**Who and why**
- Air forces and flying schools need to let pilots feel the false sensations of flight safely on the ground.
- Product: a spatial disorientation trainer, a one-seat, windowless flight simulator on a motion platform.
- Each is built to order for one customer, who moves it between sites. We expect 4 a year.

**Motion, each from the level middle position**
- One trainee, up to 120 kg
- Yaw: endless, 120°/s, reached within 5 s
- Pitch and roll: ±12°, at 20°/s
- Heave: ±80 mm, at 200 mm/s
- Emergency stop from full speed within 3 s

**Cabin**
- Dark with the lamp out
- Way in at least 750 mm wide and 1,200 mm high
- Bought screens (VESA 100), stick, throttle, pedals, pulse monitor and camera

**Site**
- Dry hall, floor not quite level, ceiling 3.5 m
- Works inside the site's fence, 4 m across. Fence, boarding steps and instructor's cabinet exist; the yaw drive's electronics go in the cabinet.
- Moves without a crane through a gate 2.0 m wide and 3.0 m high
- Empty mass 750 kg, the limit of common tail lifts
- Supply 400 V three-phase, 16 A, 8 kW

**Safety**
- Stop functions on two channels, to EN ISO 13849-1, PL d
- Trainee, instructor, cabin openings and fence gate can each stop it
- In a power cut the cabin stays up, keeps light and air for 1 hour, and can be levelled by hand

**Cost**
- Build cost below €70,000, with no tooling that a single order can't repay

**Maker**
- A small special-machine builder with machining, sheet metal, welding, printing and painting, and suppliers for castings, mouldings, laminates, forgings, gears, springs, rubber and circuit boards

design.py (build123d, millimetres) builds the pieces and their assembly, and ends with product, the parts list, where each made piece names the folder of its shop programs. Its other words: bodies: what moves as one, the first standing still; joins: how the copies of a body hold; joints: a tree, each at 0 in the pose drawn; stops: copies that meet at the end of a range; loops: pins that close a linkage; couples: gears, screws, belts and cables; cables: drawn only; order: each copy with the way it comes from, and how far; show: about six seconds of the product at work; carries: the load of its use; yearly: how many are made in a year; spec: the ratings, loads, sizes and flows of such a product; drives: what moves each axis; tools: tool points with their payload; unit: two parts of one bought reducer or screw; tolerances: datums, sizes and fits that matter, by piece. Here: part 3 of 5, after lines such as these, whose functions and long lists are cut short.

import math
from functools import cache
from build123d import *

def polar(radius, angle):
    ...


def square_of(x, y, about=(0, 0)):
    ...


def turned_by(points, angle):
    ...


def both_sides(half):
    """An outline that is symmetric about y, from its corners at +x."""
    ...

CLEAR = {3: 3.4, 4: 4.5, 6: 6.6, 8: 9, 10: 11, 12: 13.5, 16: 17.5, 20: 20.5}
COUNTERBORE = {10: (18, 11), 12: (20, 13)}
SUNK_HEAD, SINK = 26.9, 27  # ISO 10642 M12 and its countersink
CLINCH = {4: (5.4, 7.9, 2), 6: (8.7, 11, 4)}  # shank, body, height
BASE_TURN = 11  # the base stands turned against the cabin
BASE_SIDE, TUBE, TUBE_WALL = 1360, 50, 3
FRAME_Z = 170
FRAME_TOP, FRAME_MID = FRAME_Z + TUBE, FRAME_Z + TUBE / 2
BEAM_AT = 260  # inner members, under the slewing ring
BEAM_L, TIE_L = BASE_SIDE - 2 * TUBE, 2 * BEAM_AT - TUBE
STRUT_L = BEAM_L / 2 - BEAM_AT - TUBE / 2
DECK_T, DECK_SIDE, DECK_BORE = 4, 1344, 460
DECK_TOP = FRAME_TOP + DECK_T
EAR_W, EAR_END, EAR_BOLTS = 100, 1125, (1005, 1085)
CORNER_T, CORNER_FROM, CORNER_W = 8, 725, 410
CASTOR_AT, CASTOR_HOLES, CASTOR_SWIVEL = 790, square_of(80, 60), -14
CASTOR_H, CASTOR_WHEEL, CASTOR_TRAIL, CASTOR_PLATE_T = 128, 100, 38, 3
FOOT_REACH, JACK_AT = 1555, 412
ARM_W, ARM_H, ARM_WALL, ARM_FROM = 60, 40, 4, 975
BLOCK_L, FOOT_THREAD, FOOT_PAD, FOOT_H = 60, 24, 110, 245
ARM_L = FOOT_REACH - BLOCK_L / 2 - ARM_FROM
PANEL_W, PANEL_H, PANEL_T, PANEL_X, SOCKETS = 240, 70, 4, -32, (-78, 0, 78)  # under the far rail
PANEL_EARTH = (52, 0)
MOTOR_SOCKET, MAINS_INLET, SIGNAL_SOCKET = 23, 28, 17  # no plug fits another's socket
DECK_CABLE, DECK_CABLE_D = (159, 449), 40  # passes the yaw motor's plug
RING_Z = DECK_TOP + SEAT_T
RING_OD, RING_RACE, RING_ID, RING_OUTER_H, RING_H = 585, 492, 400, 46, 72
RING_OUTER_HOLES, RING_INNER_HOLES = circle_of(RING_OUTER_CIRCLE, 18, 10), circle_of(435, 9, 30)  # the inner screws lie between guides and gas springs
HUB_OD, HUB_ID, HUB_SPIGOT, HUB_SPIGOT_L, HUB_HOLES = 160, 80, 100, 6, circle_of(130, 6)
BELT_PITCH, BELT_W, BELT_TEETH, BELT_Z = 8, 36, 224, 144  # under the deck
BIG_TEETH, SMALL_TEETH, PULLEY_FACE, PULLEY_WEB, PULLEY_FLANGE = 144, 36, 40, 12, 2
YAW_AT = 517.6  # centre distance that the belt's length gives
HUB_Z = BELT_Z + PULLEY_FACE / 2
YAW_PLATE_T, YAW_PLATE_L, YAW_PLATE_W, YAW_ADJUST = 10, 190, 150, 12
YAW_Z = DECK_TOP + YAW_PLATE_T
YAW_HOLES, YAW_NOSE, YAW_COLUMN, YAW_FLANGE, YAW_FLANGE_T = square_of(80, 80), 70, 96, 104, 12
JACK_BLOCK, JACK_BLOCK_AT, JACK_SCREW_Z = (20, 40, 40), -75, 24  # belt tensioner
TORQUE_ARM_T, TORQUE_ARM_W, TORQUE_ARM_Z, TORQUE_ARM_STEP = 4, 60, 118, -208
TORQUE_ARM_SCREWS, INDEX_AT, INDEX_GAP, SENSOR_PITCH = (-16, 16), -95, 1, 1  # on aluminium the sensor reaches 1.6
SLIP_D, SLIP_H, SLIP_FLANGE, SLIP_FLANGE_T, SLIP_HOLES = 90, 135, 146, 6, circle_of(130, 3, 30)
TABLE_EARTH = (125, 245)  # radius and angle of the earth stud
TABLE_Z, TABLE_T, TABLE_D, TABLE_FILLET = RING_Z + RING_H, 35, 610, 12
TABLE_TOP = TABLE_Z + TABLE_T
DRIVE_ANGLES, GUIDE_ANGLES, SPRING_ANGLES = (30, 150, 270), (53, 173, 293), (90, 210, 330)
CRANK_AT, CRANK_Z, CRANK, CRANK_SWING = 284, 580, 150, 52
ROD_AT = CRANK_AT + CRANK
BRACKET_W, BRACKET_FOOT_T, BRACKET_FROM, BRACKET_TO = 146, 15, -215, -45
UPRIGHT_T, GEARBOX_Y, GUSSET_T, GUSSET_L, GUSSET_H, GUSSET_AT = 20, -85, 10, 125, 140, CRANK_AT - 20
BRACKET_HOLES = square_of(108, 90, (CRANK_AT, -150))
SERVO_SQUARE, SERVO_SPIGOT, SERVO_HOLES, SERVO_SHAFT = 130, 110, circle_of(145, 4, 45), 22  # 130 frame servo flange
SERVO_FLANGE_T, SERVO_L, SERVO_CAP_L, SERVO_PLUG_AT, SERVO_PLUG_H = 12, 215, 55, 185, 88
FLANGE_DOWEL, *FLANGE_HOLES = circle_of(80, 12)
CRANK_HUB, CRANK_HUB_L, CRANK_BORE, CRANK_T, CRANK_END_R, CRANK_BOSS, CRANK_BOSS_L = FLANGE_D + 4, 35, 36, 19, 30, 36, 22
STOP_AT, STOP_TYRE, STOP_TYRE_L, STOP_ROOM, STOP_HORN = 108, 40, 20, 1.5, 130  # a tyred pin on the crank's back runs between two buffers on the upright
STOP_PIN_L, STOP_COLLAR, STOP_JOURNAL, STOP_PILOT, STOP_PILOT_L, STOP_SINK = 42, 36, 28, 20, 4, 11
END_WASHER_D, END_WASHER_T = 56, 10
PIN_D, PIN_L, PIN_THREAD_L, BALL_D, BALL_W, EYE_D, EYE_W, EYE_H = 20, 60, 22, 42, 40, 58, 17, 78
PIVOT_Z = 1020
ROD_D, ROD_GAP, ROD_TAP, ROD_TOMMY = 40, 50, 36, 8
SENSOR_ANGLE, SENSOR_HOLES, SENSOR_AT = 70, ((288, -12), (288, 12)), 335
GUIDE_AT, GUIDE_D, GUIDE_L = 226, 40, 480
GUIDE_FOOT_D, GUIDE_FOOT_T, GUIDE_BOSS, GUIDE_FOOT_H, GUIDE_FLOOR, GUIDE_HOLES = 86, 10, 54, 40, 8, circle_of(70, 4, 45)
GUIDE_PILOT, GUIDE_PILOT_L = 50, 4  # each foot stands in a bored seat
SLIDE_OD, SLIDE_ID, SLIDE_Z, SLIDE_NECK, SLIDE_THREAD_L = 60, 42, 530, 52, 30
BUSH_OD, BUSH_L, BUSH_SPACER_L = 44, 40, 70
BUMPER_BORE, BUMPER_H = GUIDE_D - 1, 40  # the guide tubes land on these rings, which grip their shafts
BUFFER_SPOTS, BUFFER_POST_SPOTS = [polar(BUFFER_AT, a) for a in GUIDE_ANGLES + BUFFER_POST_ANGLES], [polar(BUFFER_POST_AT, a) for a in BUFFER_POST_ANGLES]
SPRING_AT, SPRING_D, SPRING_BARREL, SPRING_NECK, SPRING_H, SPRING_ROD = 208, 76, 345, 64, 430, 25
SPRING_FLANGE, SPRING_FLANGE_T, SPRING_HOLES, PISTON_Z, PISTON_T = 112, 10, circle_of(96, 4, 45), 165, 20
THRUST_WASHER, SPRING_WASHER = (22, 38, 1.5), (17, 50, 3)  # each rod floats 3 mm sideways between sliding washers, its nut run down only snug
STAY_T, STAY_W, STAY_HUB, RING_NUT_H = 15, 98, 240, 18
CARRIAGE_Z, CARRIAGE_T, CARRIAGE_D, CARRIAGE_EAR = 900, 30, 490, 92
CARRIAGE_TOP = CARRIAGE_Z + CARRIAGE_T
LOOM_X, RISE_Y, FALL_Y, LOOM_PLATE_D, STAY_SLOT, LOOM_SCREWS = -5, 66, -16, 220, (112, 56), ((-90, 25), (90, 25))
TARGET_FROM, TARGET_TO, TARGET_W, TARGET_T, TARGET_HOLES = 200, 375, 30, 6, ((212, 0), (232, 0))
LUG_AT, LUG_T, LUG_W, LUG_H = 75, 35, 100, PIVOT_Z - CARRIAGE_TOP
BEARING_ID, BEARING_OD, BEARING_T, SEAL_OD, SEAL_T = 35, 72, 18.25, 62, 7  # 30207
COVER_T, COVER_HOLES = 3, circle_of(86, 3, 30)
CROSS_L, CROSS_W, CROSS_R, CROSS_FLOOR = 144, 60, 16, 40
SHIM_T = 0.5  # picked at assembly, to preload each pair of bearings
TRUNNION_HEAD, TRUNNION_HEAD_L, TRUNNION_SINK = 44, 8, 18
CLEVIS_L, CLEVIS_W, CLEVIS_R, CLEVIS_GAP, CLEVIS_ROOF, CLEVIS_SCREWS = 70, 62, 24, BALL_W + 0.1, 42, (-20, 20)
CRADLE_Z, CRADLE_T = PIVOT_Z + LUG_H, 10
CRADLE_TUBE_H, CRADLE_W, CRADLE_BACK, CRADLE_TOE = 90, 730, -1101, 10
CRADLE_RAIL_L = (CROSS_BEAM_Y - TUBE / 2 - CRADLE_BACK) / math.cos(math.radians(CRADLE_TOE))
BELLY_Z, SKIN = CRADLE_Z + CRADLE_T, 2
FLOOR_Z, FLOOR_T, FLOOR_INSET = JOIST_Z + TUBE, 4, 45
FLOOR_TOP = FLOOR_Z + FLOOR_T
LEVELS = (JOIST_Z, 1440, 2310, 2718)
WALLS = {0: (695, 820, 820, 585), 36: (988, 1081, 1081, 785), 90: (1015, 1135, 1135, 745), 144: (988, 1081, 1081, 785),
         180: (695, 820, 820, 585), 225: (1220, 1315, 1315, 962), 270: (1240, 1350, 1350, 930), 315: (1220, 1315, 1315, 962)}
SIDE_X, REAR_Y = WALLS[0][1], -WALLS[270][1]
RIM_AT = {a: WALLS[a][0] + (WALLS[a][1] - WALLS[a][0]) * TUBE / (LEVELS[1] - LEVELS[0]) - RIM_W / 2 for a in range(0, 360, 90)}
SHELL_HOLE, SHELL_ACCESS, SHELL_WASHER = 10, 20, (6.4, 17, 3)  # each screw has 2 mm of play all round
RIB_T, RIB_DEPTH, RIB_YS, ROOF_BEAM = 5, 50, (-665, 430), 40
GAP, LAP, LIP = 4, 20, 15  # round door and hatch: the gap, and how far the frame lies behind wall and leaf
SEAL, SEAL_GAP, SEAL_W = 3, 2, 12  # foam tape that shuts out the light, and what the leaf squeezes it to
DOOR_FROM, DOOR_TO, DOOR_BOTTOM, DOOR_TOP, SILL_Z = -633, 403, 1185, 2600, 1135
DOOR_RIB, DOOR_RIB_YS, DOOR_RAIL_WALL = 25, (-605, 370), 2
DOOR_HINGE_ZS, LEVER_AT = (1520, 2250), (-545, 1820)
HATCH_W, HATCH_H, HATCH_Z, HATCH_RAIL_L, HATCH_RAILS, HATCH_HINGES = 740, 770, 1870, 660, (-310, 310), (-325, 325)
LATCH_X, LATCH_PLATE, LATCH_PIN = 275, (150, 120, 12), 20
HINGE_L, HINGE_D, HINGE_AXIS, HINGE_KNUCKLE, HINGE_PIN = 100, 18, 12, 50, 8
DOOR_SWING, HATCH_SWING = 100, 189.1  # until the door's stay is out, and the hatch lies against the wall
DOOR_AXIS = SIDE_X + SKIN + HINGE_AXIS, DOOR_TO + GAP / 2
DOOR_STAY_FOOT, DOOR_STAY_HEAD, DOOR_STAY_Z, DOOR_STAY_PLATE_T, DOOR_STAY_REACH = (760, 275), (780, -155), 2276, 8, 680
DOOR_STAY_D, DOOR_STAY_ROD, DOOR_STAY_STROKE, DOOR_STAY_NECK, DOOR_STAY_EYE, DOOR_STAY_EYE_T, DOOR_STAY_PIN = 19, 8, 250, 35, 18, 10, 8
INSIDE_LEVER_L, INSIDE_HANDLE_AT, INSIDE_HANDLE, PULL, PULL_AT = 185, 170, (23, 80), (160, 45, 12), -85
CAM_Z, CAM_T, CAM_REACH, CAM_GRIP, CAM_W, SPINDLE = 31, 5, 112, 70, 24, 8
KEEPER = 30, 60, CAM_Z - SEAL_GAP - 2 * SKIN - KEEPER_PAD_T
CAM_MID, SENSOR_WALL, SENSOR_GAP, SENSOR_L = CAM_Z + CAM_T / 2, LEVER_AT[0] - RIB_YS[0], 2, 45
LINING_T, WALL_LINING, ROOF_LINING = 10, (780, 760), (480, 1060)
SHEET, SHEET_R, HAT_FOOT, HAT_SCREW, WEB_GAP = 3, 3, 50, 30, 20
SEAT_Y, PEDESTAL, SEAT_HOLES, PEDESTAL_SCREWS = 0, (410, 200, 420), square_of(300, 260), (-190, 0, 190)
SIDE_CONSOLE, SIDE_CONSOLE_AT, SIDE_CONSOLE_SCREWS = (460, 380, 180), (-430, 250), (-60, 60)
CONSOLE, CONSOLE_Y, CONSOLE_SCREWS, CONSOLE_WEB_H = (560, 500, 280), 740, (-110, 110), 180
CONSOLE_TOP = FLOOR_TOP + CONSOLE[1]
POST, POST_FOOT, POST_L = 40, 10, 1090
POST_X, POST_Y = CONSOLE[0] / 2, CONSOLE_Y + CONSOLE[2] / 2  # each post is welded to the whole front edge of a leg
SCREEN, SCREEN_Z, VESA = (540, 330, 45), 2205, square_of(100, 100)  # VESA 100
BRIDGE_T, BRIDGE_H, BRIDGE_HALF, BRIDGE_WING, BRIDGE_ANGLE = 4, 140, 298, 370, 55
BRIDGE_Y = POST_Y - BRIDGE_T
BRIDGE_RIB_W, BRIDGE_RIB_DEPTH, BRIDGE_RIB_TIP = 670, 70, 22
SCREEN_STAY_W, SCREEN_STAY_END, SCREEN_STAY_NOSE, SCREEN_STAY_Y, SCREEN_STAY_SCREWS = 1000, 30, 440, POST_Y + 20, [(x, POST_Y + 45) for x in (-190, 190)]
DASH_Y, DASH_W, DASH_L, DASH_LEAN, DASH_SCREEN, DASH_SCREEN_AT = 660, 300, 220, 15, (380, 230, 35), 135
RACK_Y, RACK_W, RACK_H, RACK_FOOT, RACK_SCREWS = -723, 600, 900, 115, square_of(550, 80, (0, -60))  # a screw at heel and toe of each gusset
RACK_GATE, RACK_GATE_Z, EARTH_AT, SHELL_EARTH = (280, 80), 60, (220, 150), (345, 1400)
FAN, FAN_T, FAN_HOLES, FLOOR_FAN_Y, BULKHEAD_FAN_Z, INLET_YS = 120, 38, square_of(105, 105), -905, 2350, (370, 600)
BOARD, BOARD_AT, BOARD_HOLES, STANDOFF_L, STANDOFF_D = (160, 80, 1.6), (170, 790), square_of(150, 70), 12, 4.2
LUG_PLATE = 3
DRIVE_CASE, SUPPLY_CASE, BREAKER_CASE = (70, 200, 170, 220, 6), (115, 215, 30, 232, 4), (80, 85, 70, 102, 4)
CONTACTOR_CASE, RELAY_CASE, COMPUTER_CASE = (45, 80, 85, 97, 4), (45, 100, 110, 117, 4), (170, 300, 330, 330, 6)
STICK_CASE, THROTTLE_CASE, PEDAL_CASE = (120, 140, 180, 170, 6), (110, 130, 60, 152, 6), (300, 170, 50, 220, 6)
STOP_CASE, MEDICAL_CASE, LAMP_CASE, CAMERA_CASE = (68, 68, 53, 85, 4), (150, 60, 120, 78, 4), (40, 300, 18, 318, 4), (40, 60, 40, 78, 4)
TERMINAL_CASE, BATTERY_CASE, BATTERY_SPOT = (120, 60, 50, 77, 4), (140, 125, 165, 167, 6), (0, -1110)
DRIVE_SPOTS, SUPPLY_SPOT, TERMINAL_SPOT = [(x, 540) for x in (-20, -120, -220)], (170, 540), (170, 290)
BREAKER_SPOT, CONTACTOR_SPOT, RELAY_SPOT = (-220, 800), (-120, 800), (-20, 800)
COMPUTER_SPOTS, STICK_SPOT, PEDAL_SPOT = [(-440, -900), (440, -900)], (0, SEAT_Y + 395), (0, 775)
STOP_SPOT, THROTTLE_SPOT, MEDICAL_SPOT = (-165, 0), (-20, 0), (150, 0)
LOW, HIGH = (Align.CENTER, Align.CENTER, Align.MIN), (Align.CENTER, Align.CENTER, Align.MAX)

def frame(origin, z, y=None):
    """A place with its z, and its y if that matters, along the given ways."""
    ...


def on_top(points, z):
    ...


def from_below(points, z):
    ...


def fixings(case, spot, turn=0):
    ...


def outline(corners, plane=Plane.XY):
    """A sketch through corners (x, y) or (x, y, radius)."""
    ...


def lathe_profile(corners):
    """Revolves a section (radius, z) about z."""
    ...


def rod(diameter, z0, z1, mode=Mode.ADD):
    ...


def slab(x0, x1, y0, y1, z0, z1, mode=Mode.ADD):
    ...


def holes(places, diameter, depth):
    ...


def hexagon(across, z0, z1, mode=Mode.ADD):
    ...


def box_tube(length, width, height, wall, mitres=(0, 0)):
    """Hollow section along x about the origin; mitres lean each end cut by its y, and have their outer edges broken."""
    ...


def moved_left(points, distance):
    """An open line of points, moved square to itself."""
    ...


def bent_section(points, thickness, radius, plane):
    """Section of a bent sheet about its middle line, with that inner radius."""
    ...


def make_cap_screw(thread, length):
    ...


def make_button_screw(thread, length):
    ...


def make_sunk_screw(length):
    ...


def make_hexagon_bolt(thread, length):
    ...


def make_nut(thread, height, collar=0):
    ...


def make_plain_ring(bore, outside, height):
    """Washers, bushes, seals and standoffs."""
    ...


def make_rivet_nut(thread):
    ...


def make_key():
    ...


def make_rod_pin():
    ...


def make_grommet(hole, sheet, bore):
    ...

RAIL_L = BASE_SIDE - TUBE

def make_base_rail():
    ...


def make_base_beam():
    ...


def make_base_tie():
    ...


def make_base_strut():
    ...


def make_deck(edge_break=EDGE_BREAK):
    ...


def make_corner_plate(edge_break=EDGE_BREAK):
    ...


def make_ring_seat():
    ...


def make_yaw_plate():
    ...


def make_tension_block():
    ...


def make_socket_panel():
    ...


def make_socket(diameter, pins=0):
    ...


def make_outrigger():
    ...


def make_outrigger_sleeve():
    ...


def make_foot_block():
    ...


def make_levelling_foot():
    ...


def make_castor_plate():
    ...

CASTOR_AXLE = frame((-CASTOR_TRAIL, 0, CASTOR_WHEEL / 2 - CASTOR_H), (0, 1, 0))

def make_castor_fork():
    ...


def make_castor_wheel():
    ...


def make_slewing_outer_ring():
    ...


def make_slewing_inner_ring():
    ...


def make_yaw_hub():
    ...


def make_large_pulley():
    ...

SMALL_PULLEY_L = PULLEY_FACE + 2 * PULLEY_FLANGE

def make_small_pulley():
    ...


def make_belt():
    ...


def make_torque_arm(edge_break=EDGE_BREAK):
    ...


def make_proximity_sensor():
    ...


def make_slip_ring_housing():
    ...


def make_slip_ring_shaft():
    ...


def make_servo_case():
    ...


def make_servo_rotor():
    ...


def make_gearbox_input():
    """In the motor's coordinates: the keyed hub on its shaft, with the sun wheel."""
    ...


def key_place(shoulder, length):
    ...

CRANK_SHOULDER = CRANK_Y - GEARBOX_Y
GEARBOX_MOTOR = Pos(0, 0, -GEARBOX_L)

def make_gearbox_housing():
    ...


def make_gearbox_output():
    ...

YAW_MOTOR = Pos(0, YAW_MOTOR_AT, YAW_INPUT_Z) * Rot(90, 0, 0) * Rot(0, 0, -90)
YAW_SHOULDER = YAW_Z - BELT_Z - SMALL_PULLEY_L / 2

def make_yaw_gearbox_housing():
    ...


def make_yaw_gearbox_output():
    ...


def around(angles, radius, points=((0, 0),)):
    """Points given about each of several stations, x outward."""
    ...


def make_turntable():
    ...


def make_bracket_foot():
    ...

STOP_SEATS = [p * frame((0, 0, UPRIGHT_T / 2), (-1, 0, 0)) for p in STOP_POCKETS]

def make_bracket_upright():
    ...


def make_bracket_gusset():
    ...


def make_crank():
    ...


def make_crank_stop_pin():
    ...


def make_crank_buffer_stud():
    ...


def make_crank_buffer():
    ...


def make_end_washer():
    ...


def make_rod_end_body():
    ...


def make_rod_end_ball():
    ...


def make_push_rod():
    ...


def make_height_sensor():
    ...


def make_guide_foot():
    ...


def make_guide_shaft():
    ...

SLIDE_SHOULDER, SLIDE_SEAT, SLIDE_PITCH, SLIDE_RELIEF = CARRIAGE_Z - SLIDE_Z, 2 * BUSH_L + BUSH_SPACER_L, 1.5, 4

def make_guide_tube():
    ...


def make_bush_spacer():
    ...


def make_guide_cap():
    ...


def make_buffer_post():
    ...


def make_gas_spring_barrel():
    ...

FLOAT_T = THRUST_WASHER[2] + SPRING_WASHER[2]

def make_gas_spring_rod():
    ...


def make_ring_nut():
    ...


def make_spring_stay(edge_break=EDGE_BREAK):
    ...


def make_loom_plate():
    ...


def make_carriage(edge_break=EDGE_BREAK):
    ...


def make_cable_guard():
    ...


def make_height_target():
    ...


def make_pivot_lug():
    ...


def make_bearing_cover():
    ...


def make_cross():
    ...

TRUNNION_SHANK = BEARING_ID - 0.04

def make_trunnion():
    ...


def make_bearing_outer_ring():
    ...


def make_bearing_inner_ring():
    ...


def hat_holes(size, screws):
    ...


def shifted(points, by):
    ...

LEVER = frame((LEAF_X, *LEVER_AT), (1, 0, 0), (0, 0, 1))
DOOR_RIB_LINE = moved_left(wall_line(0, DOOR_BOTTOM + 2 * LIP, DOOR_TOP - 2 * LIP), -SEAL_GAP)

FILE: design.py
def cam_bar(tail):
    """A latch's tongue, and its tail beyond the spindle."""
    extrude(outline([(-CAM_REACH, -CAM_W / 2, 6), (tail, -CAM_W / 2, 10), (tail, CAM_W / 2, 10), (-CAM_REACH, CAM_W / 2, 6)]), CAM_T)
    Box(SPINDLE + 0.2, SPINDLE + 0.2, CAM_T, align=LOW, mode=Mode.SUBTRACT)


def make_latch_cam():
    with BuildPart() as cam:
        cam_bar(CAM_GRIP)
    return cam.part


def make_inside_lever():
    with BuildPart() as lever:  # the door's cam; its tail reaches forward to the pilot's shoulder, and is lifted to open
        cam_bar(INSIDE_LEVER_L)
        holes([Pos(INSIDE_HANDLE_AT, 0, CAM_T)], CLEAR[6], CAM_T)
    return lever.part


def make_inside_handle():
    diameter, length = INSIDE_HANDLE
    with BuildPart() as handle:
        lathe_profile([(0, 0), (diameter / 2 - 2, 0), (diameter / 2, length, 8), (0, length)])
        holes([Rot(180, 0, 0)], 6, 14)
    return handle.part


def make_door_pull():
    length, height, bar = PULL
    with BuildPart() as pull:
        with BuildLine(Plane.XZ) as bow:
            FilletPolyline((-length / 2, 0), (-length / 2, height), (length / 2, height), (length / 2, 0), radius=1.5 * bar)
        with BuildSketch(Pos(-length / 2, 0)):
            Circle(bar / 2)
        sweep(path=bow.line)
    return pull.part


DOOR_STAY_OPEN_HEAD = shifted(turned_by(shifted([DOOR_STAY_HEAD], (-DOOR_AXIS[0], -DOOR_AXIS[1])), DOOR_SWING), DOOR_AXIS)[0]
DOOR_STAY_SHUT, DOOR_STAY_OPEN = (Vector(*head) - Vector(*DOOR_STAY_FOOT) for head in (DOOR_STAY_HEAD, DOOR_STAY_OPEN_HEAD))
DOOR_STAY_L, DOOR_STAY_TRAVEL = DOOR_STAY_SHUT.length, DOOR_STAY_OPEN.length - DOOR_STAY_SHUT.length
DOOR_STAY_GLAND = DOOR_STAY_L - DOOR_STAY_NECK - DOOR_STAY_STROKE - 15


def stay_eye(z):
    with Locations(frame((0, 0, z), (0, 1, 0))):
        Cylinder(DOOR_STAY_EYE / 2, DOOR_STAY_EYE_T)
        Cylinder(DOOR_STAY_PIN / 2 + 0.05, DOOR_STAY_EYE_T, mode=Mode.SUBTRACT)


def make_door_stay_rod():
    piston = DOOR_STAY_GLAND + DOOR_STAY_TRAVEL
    with BuildPart() as bar:
        rod(DOOR_STAY_ROD, DOOR_STAY_PIN, piston)
        rod(DOOR_STAY_D - 3.1, piston, piston + 10)
        stay_eye(0)
    return bar.part


def make_door_stay_barrel():
    bottom = DOOR_STAY_L - DOOR_STAY_NECK
    with BuildPart() as barrel:
        rod(DOOR_STAY_D, DOOR_STAY_GLAND - 20, bottom)
        rod(DOOR_STAY_ROD, bottom, DOOR_STAY_L - DOOR_STAY_PIN)
        stay_eye(DOOR_STAY_L)
        rod(DOOR_STAY_D - 3, DOOR_STAY_GLAND, bottom - 5, Mode.SUBTRACT)
        rod(DOOR_STAY_ROD + 0.06, DOOR_STAY_GLAND - 20, DOOR_STAY_GLAND, Mode.SUBTRACT)
    return barrel.part


DOOR_STAY_SHOULDER = DOOR_STAY_EYE_T + 0.2


@cache
def make_door_stay_pin():
    with BuildPart() as pin:  # shoulder screw ISO 7379
        rod(6, -11, -2)
        rod(4.4, -2, 0)
        rod(DOOR_STAY_PIN, 0, DOOR_STAY_SHOULDER)
        rod(13, DOOR_STAY_SHOULDER, DOOR_STAY_SHOULDER + 5.5)
        hexagon(4, DOOR_STAY_SHOULDER + 2, DOOR_STAY_SHOULDER + 5.5, Mode.SUBTRACT)
    return pin.part


def make_door_stay_bracket():
    """It straddles the front rib, and lies along door frame and wall."""
    (x, y), jamb, rib, inner = DOOR_STAY_FOOT, DOOR_TO - LIP + 4, RIB_YS[1], SIDE_X - RIB_DEPTH - 1
    with BuildPart() as bracket:
        extrude(outline([(x - 15, y - 15, 12), (x + 15, y - 15, 12), (x + 25, jamb, 6), (SIDE_X - SKIN, jamb), (SIDE_X - SKIN, rib), (inner, rib), (inner, rib + 2 * RIB_T),
                         (SIDE_X, rib + 2 * RIB_T), (SIDE_X, DOOR_STAY_REACH), (SIDE_X - 20, DOOR_STAY_REACH, 10), (inner - 42, rib + 30, 40)]), DOOR_STAY_PLATE_T)
        holes(on_top([DOOR_STAY_FOOT], DOOR_STAY_PLATE_T), 6, DOOR_STAY_PLATE_T)
    return bracket.part


def make_door_stay_lug():
    rail = SIDE_X + SEAL_GAP - DOOR_RIB - DOOR_STAY_HEAD[0]
    with BuildPart() as lug:
        extrude(outline([(rail, -25), (rail, 25), (-13, 13, 10), (-13, -13, 10)]), DOOR_STAY_PLATE_T)
        holes([Pos(0, 0, DOOR_STAY_PLATE_T)], 6, DOOR_STAY_PLATE_T)
    return lug.part


def sector(radius, start, end, z0, z1, mode):
    section = outline([(0, z0), (radius, z0), (radius, z1), (0, z1)], Plane.XZ).rotate(Axis.Z, start)
    revolve(section, Axis.Z, end - start, mode=mode)


def latch_barrel():
    """What lever and latch have behind the skin; z = 0 is the skin's outer face."""
    rod(20, 1 - CAM_Z, 0)
    with Locations((0, LATCH_PIN, 0)):
        Cylinder(2, SKIN, align=HIGH)
    rod(12.1, -CAM_Z, LATCH_PLATE[2], Mode.SUBTRACT)
    sector(14, 0, 120, 3, 9, Mode.SUBTRACT)  # a quarter turn for the spindle's dog


def latch_spindle():
    rod(12, -CAM_Z, LATCH_PLATE[2] + 1)
    slab(-SPINDLE / 2, SPINDLE / 2, -SPINDLE / 2, SPINDLE / 2, 0.2 - CAM_Z - CAM_T, -CAM_Z)
    sector(13.8, 0, 30, 3.1, 8.9, Mode.ADD)
    holes([Pos(0, 0, -CAM_Z - CAM_T) * Rot(180, 0, 0)], 4, 12)


def make_lever_rose():
    with BuildPart() as rose:
        with BuildSketch():
            RectangleRounded(56, 62, 18)
        extrude(amount=LATCH_PLATE[2])
        latch_barrel()
    return rose.part


def make_door_lever():
    grip = [(-12, 12.1), (14, 12.1), (14, 56, 14), (-162, 56, 18), (-162, 6), (-140, 6), (-140, 36, 6), (-12, 36, 6)]
    with BuildPart() as lever:
        extrude(outline(grip, Plane.YZ), 11, both=True)
        rod(38, LATCH_PLATE[2] + 0.1, 34)
        latch_spindle()
    return lever.part


def make_latch_plate():
    with BuildPart() as plate:
        with BuildSketch():
            RectangleRounded(*LATCH_PLATE[:2], 22)
        extrude(amount=LATCH_PLATE[2])
        chamfer(plate.edges().group_by(Axis.Z)[-1], 4)
        latch_barrel()
    return plate.part


def make_latch_grip():
    with BuildPart() as grip:
        rod(40, LATCH_PLATE[2] + 0.1, 18)
        with BuildSketch(Plane.XY.offset(16)):
            SlotOverall(96, 18)
        extrude(amount=10)
        holes([Pos(0, 0, 26)], 13, 1)  # lock cylinder with its keyway
        slab(-4, 4, -1, 1, 18, 26, Mode.SUBTRACT)
        latch_spindle()
    return grip.part


@cache
def make_hinge_fixed_half():
    """About its pin; the skin lies at -y and the frame at +x."""
    with BuildPart() as half:
        rod(HINGE_D, -HINGE_L / 2, HINGE_L / 2)
        slab(GAP / 2, HINGE_D / 2 + 5, -HINGE_AXIS, -4, -HINGE_L / 2, HINGE_L / 2)
        rod(HINGE_D + 1, -HINGE_KNUCKLE / 2 - 0.1, HINGE_KNUCKLE / 2 + 0.1, Mode.SUBTRACT)
        rod(HINGE_PIN - 0.02, -HINGE_L, HINGE_L, Mode.SUBTRACT)
    return half.part


@cache
def make_hinge_moving_half():
    with BuildPart() as half:
        rod(HINGE_D, -HINGE_KNUCKLE / 2, HINGE_KNUCKLE / 2)
        slab(-HINGE_D / 2 - 5, -GAP / 2, SEAL_GAP - HINGE_AXIS, -4, -HINGE_KNUCKLE / 2, HINGE_KNUCKLE / 2)
        rod(HINGE_PIN + 0.1, -HINGE_L, HINGE_L, Mode.SUBTRACT)
    return half.part


@cache
def make_hinge_pin():
    with BuildPart() as pin:
        rod(HINGE_PIN, -HINGE_L / 2, HINGE_L / 2)
        chamfer(pin.edges().group_by(Axis.Z)[0], 0.8)
        rod(14, HINGE_L / 2, HINGE_L / 2 + 3)
    return pin.part


def lining(size):
    with BuildSketch() as sketch:
        RectangleRounded(*size, 10)
    extrude(sketch.sketch, LINING_T)


@cache
def make_wall_lining():
    with BuildPart() as foam:
        lining(WALL_LINING)
    return foam.part


@cache
def make_roof_lining():
    with BuildPart() as foam:
        lining(ROOF_LINING)
    return foam.part


# ---- Cockpit and equipment bay
def hat(size, screws):
    """A bridge of sheet with two feet: width, height, length."""
    half, top, low = size[0] / 2, size[1] - SHEET / 2, SHEET / 2
    line = both_sides([(half + HAT_FOOT, low), (half, low), (half, top)])
    extrude(bent_section(line, SHEET, SHEET_R, Plane.XZ), size[2] / 2, both=True)
    holes(on_top(hat_holes(size, screws), SHEET), CLEAR[6] + 1.4, SHEET)


def web(size, gap=WEB_GAP):
    """Braces a bridge of sheet against swaying; cables or feet pass under it."""
    half, top = size[0] / 2 - SHEET, size[1] - SHEET
    extrude(outline(both_sides([(half, gap), (half, top - 2 * SHEET_R), (half - 2 * SHEET_R, top)])), SHEET)


def make_pedestal_web():
    with BuildPart() as plate:
        web(PEDESTAL)
    return plate.part


def make_side_console_web():
    with BuildPart() as plate:
        web(SIDE_CONSOLE)
    return plate.part


def make_console_web():
    with BuildPart() as plate:
        web(CONSOLE, CONSOLE[1] - CONSOLE_WEB_H)
    return plate.part


def make_seat_pedestal():
    with BuildPart() as pedestal:
        hat(PEDESTAL, PEDESTAL_SCREWS)
        holes(on_top(SEAT_HOLES, PEDESTAL[1]), CLEAR[8], SHEET)
    return pedestal.part


SIDE_CONSOLE_FIXINGS = {4: fixings(STOP_CASE, STOP_SPOT) + fixings(MEDICAL_CASE, MEDICAL_SPOT, 90), 6: fixings(THROTTLE_CASE, THROTTLE_SPOT, 90)}


def make_side_console():
    with BuildPart() as console:
        hat(SIDE_CONSOLE, SIDE_CONSOLE_SCREWS)
        for thread, points in SIDE_CONSOLE_FIXINGS.items():
            holes(on_top(points, SIDE_CONSOLE[1]), CLINCH[thread][0], SHEET)
    return console.part


def make_console():
    with BuildPart() as console:
        hat(CONSOLE, CONSOLE_SCREWS)
    return console.part


@cache
def make_screen_post():
    with BuildPart() as post:
        box_tube(POST_L, POST, POST, TUBE_WALL)
    return post.part


SCREEN_PLACES = [Rot(90, 0, 0), *(Pos(s * BRIDGE_HALF, 0) * Rot(0, 0, -s * BRIDGE_ANGLE) * Pos(s * BRIDGE_HALF, 0) * Rot(90, 0, 0) for s in (-1, 1))]


def make_screen_bridge():
    x, y = polar(BRIDGE_WING, -BRIDGE_ANGLE)
    face = both_sides([(BRIDGE_HALF + x, y), (BRIDGE_HALF, 0)])
    with BuildPart() as bridge:
        extrude(bent_section(moved_left(face, -BRIDGE_T / 2), BRIDGE_T, BRIDGE_T, Plane.XY), BRIDGE_H / 2, both=True)
        holes([place * Pos(*p) for place in SCREEN_PLACES for p in VESA], CLEAR[4], BRIDGE_T)
    return bridge.part


def make_bridge_rib():
    root, tip, back = shifted(turned_by([(0, BRIDGE_T), (BRIDGE_WING, BRIDGE_T), (BRIDGE_WING, BRIDGE_T + BRIDGE_RIB_TIP)], -BRIDGE_ANGLE), (BRIDGE_HALF, 0))
    inner, behind = POST_X - POST / 2 - 1, BRIDGE_T + POST
    notch = [(inner, BRIDGE_T), (inner, behind, 2), (root[0], behind, 2), root]
    with BuildPart() as rib:
        extrude(outline(both_sides([*notch, tip, (*back, 10), (BRIDGE_RIB_W / 2, BRIDGE_T + BRIDGE_RIB_DEPTH, 20)])), SHEET)
        holes(on_top(shifted(SCREEN_STAY_SCREWS, (0, -BRIDGE_Y)), SHEET), SHELL_HOLE, SHEET)
    return rib.part


def make_screen_stay():
    """It comes down on the bridge's rib with the shell, and gives a few millimetres up or down."""
    half, front = SCREEN_STAY_W / 2, WALLS[90][1]
    with BuildPart() as stay:
        extrude(outline(both_sides([(SCREEN_STAY_NOSE / 2, SCREEN_STAY_Y, 20), (half, front - SCREEN_STAY_END, 10), (half, front)])), SHEET)
        holes(on_top(SCREEN_STAY_SCREWS, SHEET), CLINCH[6][0], SHEET)
    return stay.part


DASH_PLACE = Pos(0, 0, SHEET / 2) * Rot(90 - DASH_LEAN, 0, 0) * Pos(0, DASH_SCREEN_AT, SHEET / 2)


def make_dash_panel():
    y, z = polar(DASH_L, 90 - DASH_LEAN)
    with BuildPart() as dash:
        extrude(bent_section([(-HAT_FOOT, SHEET / 2), (0, SHEET / 2), (y, z + SHEET / 2)], SHEET, SHEET_R, Plane.YZ), DASH_W / 2, both=True)
        holes([DASH_PLACE * Pos(*p) for p in VESA], CLEAR[4], SHEET)
    return dash.part


RACK_FACE = Rot(90, 0, 0)
RACK_DEVICE_HOLES = {6: [p for s in DRIVE_SPOTS for p in fixings(DRIVE_CASE, s)],
             4: [*fixings(SUPPLY_CASE, SUPPLY_SPOT), *fixings(BREAKER_CASE, BREAKER_SPOT), *fixings(CONTACTOR_CASE, CONTACTOR_SPOT), *fixings(RELAY_CASE, RELAY_SPOT),
                 *fixings(TERMINAL_CASE, TERMINAL_SPOT), EARTH_AT]}
RACK_STANDOFFS = shifted(BOARD_HOLES, BOARD_AT)


def make_rack():
    with BuildPart() as rack:
        extrude(bent_section([(-RACK_FOOT, SHEET / 2), (SHEET / 2, SHEET / 2), (SHEET / 2, RACK_H)], SHEET, SHEET_R, Plane.YZ), RACK_W / 2, both=True)
        holes(on_top(RACK_SCREWS, SHEET), CLEAR[6] + 1.4, SHEET)
        for thread, points in RACK_DEVICE_HOLES.items():
            holes([RACK_FACE * Pos(*p) for p in points], CLINCH[thread][0], SHEET)
        holes([RACK_FACE * Pos(*p) for p in RACK_STANDOFFS], STANDOFF_D, SHEET)
        extrude(outline([(*p, 15) for p in square_of(*RACK_GATE, (0, RACK_GATE_Z))], Plane.XZ), -SHEET, mode=Mode.SUBTRACT)
    return rack.part


@cache
def make_earth_lug():
    with BuildPart() as lug:
        rod(9.5, 0, 1)
        slab(0, 12, -2.5, 2.5, 0, 1)
        with Locations(frame((9, 0, 3), (1, 0, 0))):
            Cylinder(2.8, 11, align=LOW)
        rod(4.3, 0, 1, Mode.SUBTRACT)
    return lug.part


@cache
def make_rack_gusset():
    with BuildPart() as gusset:
        extrude(outline([(8, 0), (RACK_FOOT - 5, 0), (RACK_FOOT - 5, 40), (20, RACK_H - 20), (0, RACK_H - 20), (0, 8)]), SHEET)
    return gusset.part


def make_brake_board():
    with BuildPart() as board:
        Box(*BOARD, align=LOW)
        holes(on_top(BOARD_HOLES, BOARD[2]), 3.2, BOARD[2])
    return board.part


def cased(case):
    """A bought case on z = 0, with a fixing lug at each end."""
    width, height, depth, pitch, thread = case
    with BuildSketch() as plan:
        RectangleRounded(width, height, 4)
    extrude(plan.sketch, depth)
    slab(-min(width, 40) / 2 + 4, min(width, 40) / 2 - 4, -pitch / 2 - 2 * thread, pitch / 2 + 2 * thread, 0, LUG_PLATE)
    holes(on_top(fixings(case, (0, 0)), LUG_PLATE), CLEAR[thread], LUG_PLATE)


@cache
def make_switchgear(case):
    """Drives, supply, battery, breaker, contactor and relay: a case with a terminal strip sunk into each end."""
    width, height, depth = case[:3]
    with BuildPart() as unit:
        cased(case)
        for side in (-1, 1):
            with Locations((0, side * height / 2, depth)):
                Box(width - 10, 24, 10, align=HIGH, mode=Mode.SUBTRACT)
    return unit.part


@cache
def make_fronted_case(case):
    """Computers, lamp, camera and medical monitor: a case with a sunk front."""
    with BuildPart() as unit:
        cased(case)
        with Locations((0, 0, case[2])):
            Box(case[0] - 12, case[1] - 12, 2, align=HIGH, mode=Mode.SUBTRACT)
    return unit.part


@cache
def make_screen(size):
    with BuildPart() as screen:
        Box(*size, align=LOW)
        chamfer(screen.edges().group_by(Axis.Z)[0], 15)
        with Locations((0, 0, size[2])):
            Box(size[0] - 20, size[1] - 24, 2, align=HIGH, mode=Mode.SUBTRACT)
        holes(from_below(VESA, 0), 4, 10)
    return screen.part


def make_seat():
    middle = [(-230, 0), (240, 0, 20), (275, 125, 35), (-140, 85, 30), (-262, 690, 60), (-245, 920, 30), (-335, 930, 30), (-345, 690, 60)]
    bolster = [(-230, 0), (230, 0, 20), (250, 165, 45), (-70, 170, 50), (-215, 640, 50), (-335, 650, 20)]
    with BuildPart() as seat:
        extrude(outline(middle, Plane.YZ), 200, both=True)
        for side in (-1, 1):
            extrude(outline(bolster, Plane.YZ.offset(side * 200)), side * 55)
        holes(from_below(SEAT_HOLES, 0), 8, 14)
    return seat.part


def make_harness():
    strap = [(-257, 680), (-200, 660), (-20, 215), (-10, 218), (-193, 668), (-257, 688)]
    with BuildPart() as harness:
        for x in (-90, 45):
            extrude(outline(strap, Plane.YZ.offset(x)), 45)
        slab(-200, 200, -25, -10, 150, 220)
    return harness.part


@cache
def make_control_base(case, window):
    """The base of stick, throttle, pedals or stop button, with a socket for what moves."""
    with BuildPart() as base:
        cased(case)
        holes([Pos(0, 0, case[2])], window + 0.1, 20)
    return base.part


def make_stick_grip():
    with BuildPart() as grip:
        lathe_profile([(0, -20), (12, -20), (12, 0), (42, 0), (30, 25), (11, 60), (11, 210), (30, 215), (30, 222), (17, 228), (21, 280), (17, 320), (26, 345),
                       (20, 372, 8), (0, 372)])
    return grip.part


def make_throttle_lever():
    with BuildPart() as lever:
        rod(16, -20, 80)
        with Locations(frame((0, 0, 92), (1, 0, 0))):
            Cylinder(22, 90)
        fillet(lever.edges().filter_by(GeomType.CIRCLE).filter_by(lambda e: e.radius > 20), 8)
    return lever.part


def make_pedal_bar():
    tread = [(-60, 10), (-48, 10), (60, 190), (48, 197), (-60, 22)]
    with BuildPart() as bar:
        rod(30, -20, 30)
        slab(-190, 190, -52, 15, 10, 30)
        for x in (-200, 100):
            extrude(outline(tread, Plane.YZ.offset(x)), 100)
    return bar.part


def make_stop_head():
    with BuildPart() as head:
        lathe_profile([(0, -20), (11, -20), (11, 20), (20, 22), (20, 36, 6), (0, 39)])
    return head.part


@cache
def make_fan_frame():
    with BuildPart() as fan_frame:
        with BuildSketch():
            RectangleRounded(FAN, FAN, 6)
            Circle(FAN / 2 - 2.2, mode=Mode.SUBTRACT)
        extrude(amount=FAN_T)
        rod(42, 0, 3.4)
        with PolarLocations(FAN / 4, 4):
            Box(FAN / 2 - 1, 4.4, 3.4, align=LOW)
        rod(6, 0, 15)
        holes(on_top(FAN_HOLES, FAN_T), 4.3, FAN_T)
    return fan_frame.part


@cache
def make_fan_rotor():
    with BuildPart() as rotor:
        rod(42, 3.6, FAN_T - 0.5)
        with Locations(*[Rot(0, 0, 360 * k / 7) * Pos(36, 0, FAN_T / 2 + 2) * Rot(50, 0, 0) for k in range(7)]):
            Box(38, 24, 1.4)
        rod(6.1, 3.6, 15.2, Mode.SUBTRACT)
    return rotor.part


# ---- Where things stand
BASE = Rot(0, 0, BASE_TURN)
SIDES = [BASE * Rot(0, 0, a) for a in range(0, 360, 90)]
CORNERS = [side * Rot(0, 0, 45) for side in SIDES]

JACKS = [c * Pos(FOOT_REACH, 0) for c in CORNERS] + [s * Pos((BASE_SIDE + BLOCK_L) / 2, JACK_AT) for s in SIDES]
CASTORS = [c * Pos(CASTOR_AT, 0, FRAME_Z - CORNER_T) * Rot(0, 0, 90) for c in CORNERS]
EARS = [c * Pos(r, 0) for c in CORNERS for r in EAR_BOLTS]
PANEL = BASE * frame((PANEL_X, RAIL_L / 2 - PANEL_T / 2, FRAME_Z - PANEL_H / 2), (0, 1, 0), (0, 0, 1))
YAW_LINE = CORNERS[0] * Pos(0, 0, BELT_Z)
YAW_DRIVE = CORNERS[0] * Pos(YAW_AT, 0, YAW_Z)
YAW_OUTPUT = YAW_DRIVE * Rot(180, 0, 0)
JACK_SCREW = YAW_DRIVE * frame((-YAW_COLUMN / 2, 0, JACK_SCREW_Z), (-1, 0, 0), (0, 0, 1))
DRIVES = [Rot(0, 0, a) for a in DRIVE_ANGLES]
GEARBOXES = [d * Pos(CRANK_AT, GEARBOX_Y, CRANK_Z) * Rot(-90, 0, 0) for d in DRIVES]
MOTORS = [g * GEARBOX_MOTOR for g in GEARBOXES] + [YAW_DRIVE * YAW_MOTOR]
CRANKS = [g * Pos(0, 0, CRANK_SHOULDER) for g in GEARBOXES]
CRANK_STOPS = [c * Pos(STOP_AT, 0) * Rot(180, 0, 0) for c in CRANKS]
CRANK_BUFFERS = [g * seat for seat in STOP_SEATS for g in GEARBOXES]
YAW_SHAFT_END = YAW_OUTPUT * Pos(0, 0, YAW_SHOULDER + SMALL_PULLEY_L)
ROD_FEET, ROD_HEADS = ([d * Pos(ROD_AT, 0, z) for d in DRIVES] for z in (CRANK_Z, PIVOT_Z))
ROD_ENDS = [p * Rot(0, 180, 0) for p in ROD_FEET] + ROD_HEADS
ROD_PINS = [p * Pos(0, BALL_W / 2) * Rot(-90, 0, 0) for p in ROD_FEET] + [p * Pos(0, CLEVIS_W / 2) * Rot(-90, 0, 0) for p in ROD_HEADS]
PIN_SEATS = [p * Pos(0, 0, -CLEVIS_W) * Rot(180, 0, 0) for p in ROD_PINS]
GUIDES = [Rot(0, 0, a) * Pos(GUIDE_AT, 0) for a in GUIDE_ANGLES]
SPRINGS = [Rot(0, 0, a) * Pos(SPRING_AT, 0, TABLE_TOP) for a in SPRING_ANGLES]
FLOATS = [*from_below(around(SPRING_ANGLES, SPRING_AT), CARRIAGE_Z), *on_top(around(SPRING_ANGLES, SPRING_AT), CARRIAGE_TOP)]
STAY_TOP = Pos(0, 0, TABLE_TOP + SPRING_BARREL + STAY_T)
LUGS = [*(frame((s * LUG_AT, 0, PIVOT_Z), (s, 0, 0), (0, 0, 1)) for s in (1, -1)), *(frame((0, s * LUG_AT, PIVOT_Z), (0, s, 0), (0, 0, -1)) for s in (1, -1))]
CRADLE_MID = CRADLE_Z - CRADLE_TUBE_H / 2
CRADLE_RAILS = [Pos(s * CRADLE_W / 2, CRADLE_BACK, CRADLE_MID) * Rot(0, 0, 90 + s * CRADLE_TOE) * Rot(90 - 90 * s, 0, 0) * Pos(CRADLE_RAIL_L / 2, 0) for s in (1, -1)]
UPRIGHT = Rot(90, 0, 0)  # stands a flat piece up, its z toward the tail
RIBS = [p for y in RIB_YS for p in (Pos(0, y + RIB_T) * UPRIGHT, Pos(0, y) * Rot(0, 0, 180) * UPRIGHT)]
HATCH = Pos(0, REAR_Y - SEAL_GAP, HATCH_Z) * UPRIGHT
LATCHES = [LEVER, HATCH * Pos(LATCH_X, 0, SKIN) * Rot(0, 0, 180)]
HINGES = [*(frame((*DOOR_AXIS, z), (0, 0, -1), (1, 0, 0)) for z in DOOR_HINGE_ZS),
          *(frame((-(HATCH_W + GAP) / 2, REAR_Y - SKIN - HINGE_AXIS, HATCH_Z + z), (0, 0, 1), (0, -1, 0)) for z in HATCH_HINGES)]
KEEPERS = [frame((SIDE_X - SKIN, DOOR_FROM + LIP - KEEPER[0] / 2 - 3, LEVER_AT[1]), (-1, 0, 0), (0, 0, 1)),
           frame((HATCH_W / 2 - LIP + KEEPER[0] / 2 + 3, REAR_Y + SKIN, HATCH_Z), (0, 1, 0), (0, 0, 1))]
DOOR_STAY = frame((*DOOR_STAY_FOOT, DOOR_STAY_Z - DOOR_STAY_SHOULDER / 2), DOOR_STAY_SHUT, (0, 0, 1))
RIMS = {a: Rot(0, 0, a + 90) * Pos(0, -RIM_AT[a], FLOOR_Z) for a in RIM_AT}


def beside_latch(latch, distance):
    """A plane square to the shut cam, so far from the spindle; its z looks back at the spindle."""
    return latch * frame((-distance, 0, 0), (1, 0, 0), (0, 0, 1))


SENSORS = [beside_latch(p, CAM_REACH + SENSOR_GAP) * Pos(0, -CAM_MID) for p in LATCHES]


def door_rail_place(a, b, along):
    way = (Vector(b[0], 0, b[1]) - Vector(a[0], 0, a[1])).normalized()
    inward = Vector(-way.Z, 0, way.X)
    return Location(Plane(Vector(a[0], (sum(DOOR_RIB_YS) + RIB_T) / 2, a[1]) + way * along + inward * (DOOR_RIB / 2), (0, 1, 0), inward))


DOOR_RAILS = [door_rail_place(*DOOR_RIB_LINE[0:2], 20), door_rail_place(*DOOR_RIB_LINE[1:3], 30), door_rail_place(*DOOR_RIB_LINE[1:3], LEVELS[2] - LEVELS[1] - 30),
              door_rail_place(*DOOR_RIB_LINE[2:4], 280)]
WAIST = (LEVELS[1] + LEVELS[2]) / 2
FLOOR = Pos(0, 0, FLOOR_TOP)
SEAT = FLOOR * Pos(0, SEAT_Y, PEDESTAL[1])
SIDE_TABLE = FLOOR * Pos(*SIDE_CONSOLE_AT) * Rot(0, 0, 90)
SIDE_TOP = SIDE_TABLE * Pos(0, 0, SIDE_CONSOLE[1])
STOP, THROTTLE, MEDICAL = SIDE_TOP * Pos(*STOP_SPOT), SIDE_TOP * Pos(*THROTTLE_SPOT) * Rot(0, 0, 90), SIDE_TOP * Pos(*MEDICAL_SPOT) * Rot(0, 0, 90)
STICK, PEDALS = FLOOR * Pos(*STICK_SPOT), FLOOR * Pos(*PEDAL_SPOT)
SCREENS = [Pos(0, BRIDGE_Y, SCREEN_Z) * p for p in SCREEN_PLACES]
DASH = Pos(0, DASH_Y, CONSOLE_TOP)
RACK = FLOOR * Pos(0, RACK_Y) * RACK_FACE
BULKHEAD = Pos(0, RIB_YS[0]) * UPRIGHT
EARTHS = [RACK * Pos(*EARTH_AT), Pos(*polar(*TABLE_EARTH), TABLE_TOP) * Rot(0, 0, TABLE_EARTH[1] + 180), PANEL * Pos(*PANEL_EARTH) * Rot(0, 180, 0),
          BULKHEAD * Pos(*SHELL_EARTH, SKIN) * Rot(0, 0, 90)]
FANS = [FLOOR * Pos(0, FLOOR_FAN_Y), Pos(0, RIB_YS[0] - SKIN, BULKHEAD_FAN_Z) * UPRIGHT]
CEILING = Pos(0, 0, LEVELS[-1] - ROOF_BEAM) * Rot(0, 180, 0)
FLIP = Rot(180, 0, 0)


def up(z):
    return Pos(0, 0, z)


if __name__ == "__main__":
    assembly = Compound(children=[
        *[s * Pos(0, -RAIL_L / 2, FRAME_MID) * make_base_rail() for s in SIDES],  # Base rail
        *[s * Pos(0, BEAM_AT, FRAME_MID) * make_base_beam() for s in SIDES[::2]],  # Base beam
        *[s * Pos(0, BEAM_AT, FRAME_MID) * make_base_tie() for s in SIDES[1::2]],  # Base tie
        *[s * Pos((BEAM_L - STRUT_L) / 2, y, FRAME_MID) * make_base_strut() for s in SIDES[1::2] for y in (-BEAM_AT, BEAM_AT)],  # Base strut
        BASE * up(FRAME_TOP) * make_deck(),  # Deck-1
        BASE * Pos(*DECK_CABLE, FRAME_TOP) * make_grommet(DECK_CABLE_D, DECK_T, 12),  # Deck grommet-1
        *[c * up(FRAME_Z - CORNER_T) * make_corner_plate() for c in CORNERS],  # Corner plate
        BASE * up(DECK_TOP) * make_ring_seat(),  # Ring seat-1
        YAW_DRIVE * up(-YAW_PLATE_T) * make_yaw_plate(),  # Yaw plate-1
        YAW_DRIVE * Pos(JACK_BLOCK_AT, 0) * make_tension_block(),  # Tension block-1
        JACK_SCREW * up(50) * make_hexagon_bolt(10, 50),  # Tension screw-1
        JACK_SCREW * up(JACK_BLOCK[0] / 2 - JACK_BLOCK_AT - YAW_COLUMN / 2) * make_nut(10, 5),  # Tension nut-1
        PANEL * make_socket_panel(),  # Socket panel-1
        PANEL * Pos(SOCKETS[0], 0, PANEL_T) * make_socket(MOTOR_SOCKET, 4),  # Socket-1
        PANEL * Pos(SOCKETS[1], 0, PANEL_T) * make_socket(MAINS_INLET, 5),  # Mains inlet-1
        PANEL * Pos(SOCKETS[2], 0, PANEL_T) * make_socket(SIGNAL_SOCKET),  # Signal socket-1
        *[PANEL * Pos(x, 0) * FLIP * make_nut(20, 10) for x in SOCKETS],  # Socket nut
        *[c * Pos(ARM_FROM + ARM_L / 2, 0, FRAME_MID) * make_outrigger() for c in CORNERS],  # Outrigger
        *[e * up(FRAME_Z) * make_outrigger_sleeve() for e in EARS],  # Outrigger sleeve
        *[e * up(DECK_TOP) * make_hexagon_bolt(12, 80) for e in EARS],  # Outrigger bolt
        *[e * up(FRAME_Z - CORNER_T) * FLIP * make_nut(12, 10.8, 3.6) for e in EARS],  # Outrigger nut
        *[j * up(FRAME_MID) * make_foot_block() for j in JACKS],  # Foot block
        *[j * make_levelling_foot() for j in JACKS],  # Levelling foot
        *[j * up(FRAME_MID + ARM_H / 2) * make_nut(FOOT_THREAD, 12) for j in JACKS],  # Foot nut
        *[c * make_castor_plate() for c in CASTORS],  # Castor plate
        *[c * Rot(0, 0, CASTOR_SWIVEL) * make_castor_fork() for c in CASTORS],  # Castor fork
        *[c * Rot(0, 0, CASTOR_SWIVEL) * CASTOR_AXLE * make_castor_wheel() for c in CASTORS],  # Castor wheel
        *[c * p * make_hexagon_bolt(8, 12) for c in CASTORS for p in from_below(CASTOR_HOLES, -CASTOR_PLATE_T)],  # Castor bolt, thread lock

        BASE * up(RING_Z) * make_slewing_outer_ring(),  # Slewing outer ring-1
        up(RING_Z) * make_slewing_inner_ring(),  # Slewing inner ring-1
        *[BASE * p * make_cap_screw(12, 60) for p in on_top(RING_OUTER_HOLES, RING_Z + RING_OUTER_H)],  # Ring screw
        up(TABLE_Z) * make_turntable(),  # Turntable-1
        *[p * make_cap_screw(12, 40) for p in on_top(RING_INNER_HOLES, TABLE_TOP - COUNTERBORE[12][1])],  # Turntable screw
        up(HUB_Z) * make_yaw_hub(),  # Yaw hub-1
        *[p * make_cap_screw(10, 45) for p in on_top(HUB_HOLES, TABLE_TOP - COUNTERBORE[10][1])],  # Hub screw
        YAW_LINE * make_large_pulley(),  # Large pulley-1
        *[p * make_cap_screw(10, 30) for p in from_below(HUB_HOLES, HUB_Z - PULLEY_WEB)],  # Pulley screw
        YAW_LINE * Pos(YAW_AT, 0) * make_small_pulley(),  # Small pulley-1
        YAW_LINE * make_belt(),  # Belt-1
        YAW_DRIVE * make_yaw_gearbox_housing(),  # Yaw gearbox housing-1
        YAW_OUTPUT * make_yaw_gearbox_output(),  # Yaw gearbox output-1
        MOTORS[3] * make_gearbox_input(),  # Yaw gearbox input-1
        *[YAW_DRIVE * p * make_plain_ring(8.4, 16, 1.6) for p in from_below(YAW_HOLES, FRAME_TOP - YAW_Z)],  # Yaw washer
        *[YAW_DRIVE * p * make_cap_screw(8, 30) for p in from_below(YAW_HOLES, FRAME_TOP - YAW_Z - 1.6)],  # Yaw screw
        up(TABLE_TOP) * make_slip_ring_housing(),  # Slip ring housing-1
        BASE * up(TABLE_TOP) * make_slip_ring_shaft(),  # Slip ring shaft-1
        *[p * make_cap_screw(6, 16) for p in on_top(SLIP_HOLES, TABLE_TOP + SLIP_FLANGE_T)],  # Slip ring screw
        *[BASE * p * make_rivet_nut(6) for p in from_below([(-BEAM_AT, y) for y in TORQUE_ARM_SCREWS], FRAME_Z)],  # Base rivet nut
        BASE * make_torque_arm(),  # Torque arm-1
        *[BASE * p * make_button_screw(6, 20) for p in from_below([(-BEAM_AT, y) for y in TORQUE_ARM_SCREWS], FRAME_Z - TORQUE_ARM_T)],  # Torque arm screw, thread lock
        BASE * Pos(INDEX_AT, 0, HUB_Z - PULLEY_WEB - INDEX_GAP) * make_proximity_sensor(),  # Index sensor-1
        BASE * Pos(INDEX_AT, 0, TORQUE_ARM_Z - TORQUE_ARM_T / 2) * FLIP * make_nut(12, 6),  # Sensor nut-1

        *[d * up(TABLE_TOP) * make_bracket_foot() for d in DRIVES],  # Bracket foot
        *[g * make_bracket_upright() for g in GEARBOXES],  # Bracket upright
        *[d * frame((GUSSET_AT + GUSSET_T / 2, GEARBOX_Y, TABLE_TOP + BRACKET_FOOT_T), (-1, 0, 0), (0, 0, 1)) * make_bracket_gusset() for d in DRIVES],  # Bracket gusset
        *[d * p * make_cap_screw(12, 30) for d in DRIVES for p in on_top(BRACKET_HOLES, TABLE_TOP + BRACKET_FOOT_T)],  # Bracket screw
        *[g * make_gearbox_housing() for g in GEARBOXES],  # Gearbox housing
        *[g * make_gearbox_output() for g in GEARBOXES],  # Gearbox output
        *[m * make_gearbox_input() for m in MOTORS[:3]],  # Gearbox input
        *[g * p * make_cap_screw(10, 25) for g in GEARBOXES for p in on_top(SERVO_HOLES, UPRIGHT_T - COUNTERBORE[10][1])],  # Gearbox screw
        *[m * make_servo_case() for m in MOTORS[:3]],  # Servo motor stator
        *[m * make_servo_rotor() for m in MOTORS[:3]],  # Servo motor rotor
        MOTORS[3] * make_servo_case(),  # Yaw motor stator-1
        MOTORS[3] * make_servo_rotor(),  # Yaw motor rotor-1
        *[m * p * make_cap_screw(8, 25) for m in MOTORS for p in from_below(SERVO_HOLES, -SERVO_FLANGE_T)],  # Motor screw
        YAW_OUTPUT * key_place(YAW_SHOULDER, SMALL_PULLEY_L) * make_key(),  # Key-1
        YAW_SHAFT_END * make_end_washer(),  # End washer-1
        YAW_SHAFT_END * up(END_WASHER_T - (SINK - SUNK_HEAD) / 2) * make_sunk_screw(30),  # End screw, thread lock-1
        *[c * make_crank() for c in CRANKS],  # Crank
        *[c * p * make_cap_screw(8, 50) for c in CRANKS for p in on_top(FLANGE_HOLES, CRANK_HUB_L)],  # Crank screw, thread lock
        *[p * make_crank_stop_pin() for p in CRANK_STOPS],  # Crank stop pin
        *[p * up(STOP_PIN_L - STOP_TYRE_L) * make_plain_ring(STOP_JOURNAL, STOP_TYRE, STOP_TYRE_L) for p in CRANK_STOPS],  # Crank stop tyre
        *[p * up(STOP_PIN_L - STOP_SINK) * make_cap_screw(12, 50) for p in CRANK_STOPS],  # Crank stop screw, thread lock
        *[p * make_crank_buffer_stud() for p in CRANK_BUFFERS],  # Crank buffer stud, thread lock
        *[p * make_crank_buffer() for p in CRANK_BUFFERS],  # Crank buffer
        *[p * up(ROD_GAP) * make_push_rod() for p in ROD_FEET],  # Push rod
        *[e * make_rod_end_body() for e in ROD_ENDS],  # Rod end body
        *[e * make_rod_end_ball() for e in ROD_ENDS],  # Rod end ball
        *[e * up(-ROD_GAP) * make_nut(20, 10) for e in ROD_ENDS],  # Rod lock nut
        *[p * up(-PIN_L) * make_rod_pin() for p in ROD_PINS],  # Rod pin
        *[p * make_plain_ring(17, 30, 3) for p in PIN_SEATS],  # Rod pin washer
        *[p * up(3) * make_nut(16, 13, 3) for p in PIN_SEATS],  # Rod pin nut
        Rot(0, 0, SENSOR_ANGLE) * up(TABLE_TOP) * make_height_sensor(),  # Height sensor-1
        *[p * make_cap_screw(6, 16) for p in on_top(turned_by(SENSOR_HOLES, SENSOR_ANGLE), TABLE_TOP + 6)],  # Sensor screw

        *[g * up(TABLE_TOP) * make_guide_foot() for g in GUIDES],  # Guide foot
        *[g * up(TABLE_TOP + GUIDE_FLOOR) * make_guide_shaft() for g in GUIDES],  # Guide shaft
        *[g * up(TABLE_TOP - GUIDE_PILOT_L + (SINK - SUNK_HEAD) / 2) * FLIP * make_sunk_screw(30) for g in GUIDES],  # Guide shaft screw, thread lock
        *[g * p * make_cap_screw(8, 25) for g in GUIDES for p in on_top(GUIDE_HOLES, TABLE_TOP + GUIDE_FOOT_T)],  # Guide foot screw
        *[g * up(TABLE_TOP + GUIDE_FOOT_H) * make_plain_ring(BUMPER_BORE, SLIDE_OD, BUMPER_H) for g in GUIDES],  # Heave bumper
        *[s * make_gas_spring_barrel() for s in SPRINGS],  # Gas spring barrel
        *[s * make_gas_spring_rod() for s in SPRINGS],  # Gas spring rod
        *[s * p * make_cap_screw(8, 25) for s in SPRINGS for p in on_top(SPRING_HOLES, SPRING_FLANGE_T)],  # Gas spring screw
        up(TABLE_TOP + SPRING_BARREL) * make_spring_stay(),  # Spring stay-1
        *[s * up(SPRING_BARREL + STAY_T) * make_ring_nut() for s in SPRINGS],  # Ring nut
        STAY_TOP * make_loom_plate(),  # Loom plate-1
        *[STAY_TOP * p * make_cap_screw(6, 16) for p in on_top(LOOM_SCREWS, FLOOR_T)],  # Loom screw, thread lock
        *[p * make_plain_ring(*THRUST_WASHER) for p in FLOATS],  # Thrust washer
        *[p * up(THRUST_WASHER[2]) * make_plain_ring(*SPRING_WASHER) for p in FLOATS],  # Gas spring washer
        *[p * up(FLOAT_T) * make_nut(16, 13, 3) for p in FLOATS[3:]],  # Gas spring nut
        up(CARRIAGE_Z) * make_carriage(),  # Carriage-1
        up(CARRIAGE_Z) * make_cable_guard(),  # Cable guard-1
        *[g * up(SLIDE_Z) * make_guide_tube() for g in GUIDES],  # Guide tube
        *[g * up(SLIDE_Z + z) * make_plain_ring(GUIDE_D + 0.06, BUSH_OD, BUSH_L) for z in (SLIDE_SEAT - BUSH_L, 0) for g in GUIDES],  # Guide bush
        *[g * up(SLIDE_Z + BUSH_L) * make_bush_spacer() for g in GUIDES],  # Bush spacer
        *[g * up(CARRIAGE_TOP) * make_guide_cap() for g in GUIDES],  # Guide cap
        *[p * make_buffer_post() for p in on_top(BUFFER_POST_SPOTS, CARRIAGE_TOP)],  # Buffer post
        *[p * make_cap_screw(10, 45) for p in from_below(BUFFER_POST_SPOTS, CARRIAGE_Z)],  # Buffer post screw
        Rot(0, 0, SENSOR_ANGLE) * up(CARRIAGE_TOP) * make_height_target(),  # Height target-1
        *[p * make_cap_screw(6, 16) for p in on_top(turned_by(TARGET_HOLES, SENSOR_ANGLE), CARRIAGE_TOP + TARGET_T)],  # Target screw, thread lock

        up(PIVOT_Z) * make_cross(),  # Cross-1
        *[p * make_pivot_lug() for p in LUGS],  # Pivot lug
        *[p * make_plain_ring(TRUNNION_SHANK, SEAL_OD, SEAL_T) for p in LUGS],  # Pivot seal
        *[p * up(SEAL_T) * make_bearing_outer_ring() for p in LUGS],  # Pivot bearing outer ring
        *[p * up(SEAL_T) * make_bearing_inner_ring() for p in LUGS],  # Pivot bearing inner ring
        *[p * up(CROSS_FLOOR - LUG_AT) * make_plain_ring(25, BEARING_ID - 0.1, SHIM_T) for p in LUGS],  # Pivot shim
        *[p * up(CROSS_FLOOR + SHIM_T - LUG_AT) * make_trunnion() for p in LUGS],  # Trunnion
        *[p * up(SEAL_T + BEARING_T + TRUNNION_HEAD_L - TRUNNION_SINK) * make_cap_screw(12, 70) for p in LUGS],  # Trunnion screw, thread lock
        *[p * up(LUG_T) * make_bearing_cover() for p in LUGS],  # Bearing cover
        *[p * q * make_cap_screw(6, 16) for p in LUGS for q in on_top(COVER_HOLES, LUG_T + COVER_T)],  # Cover screw, thread lock
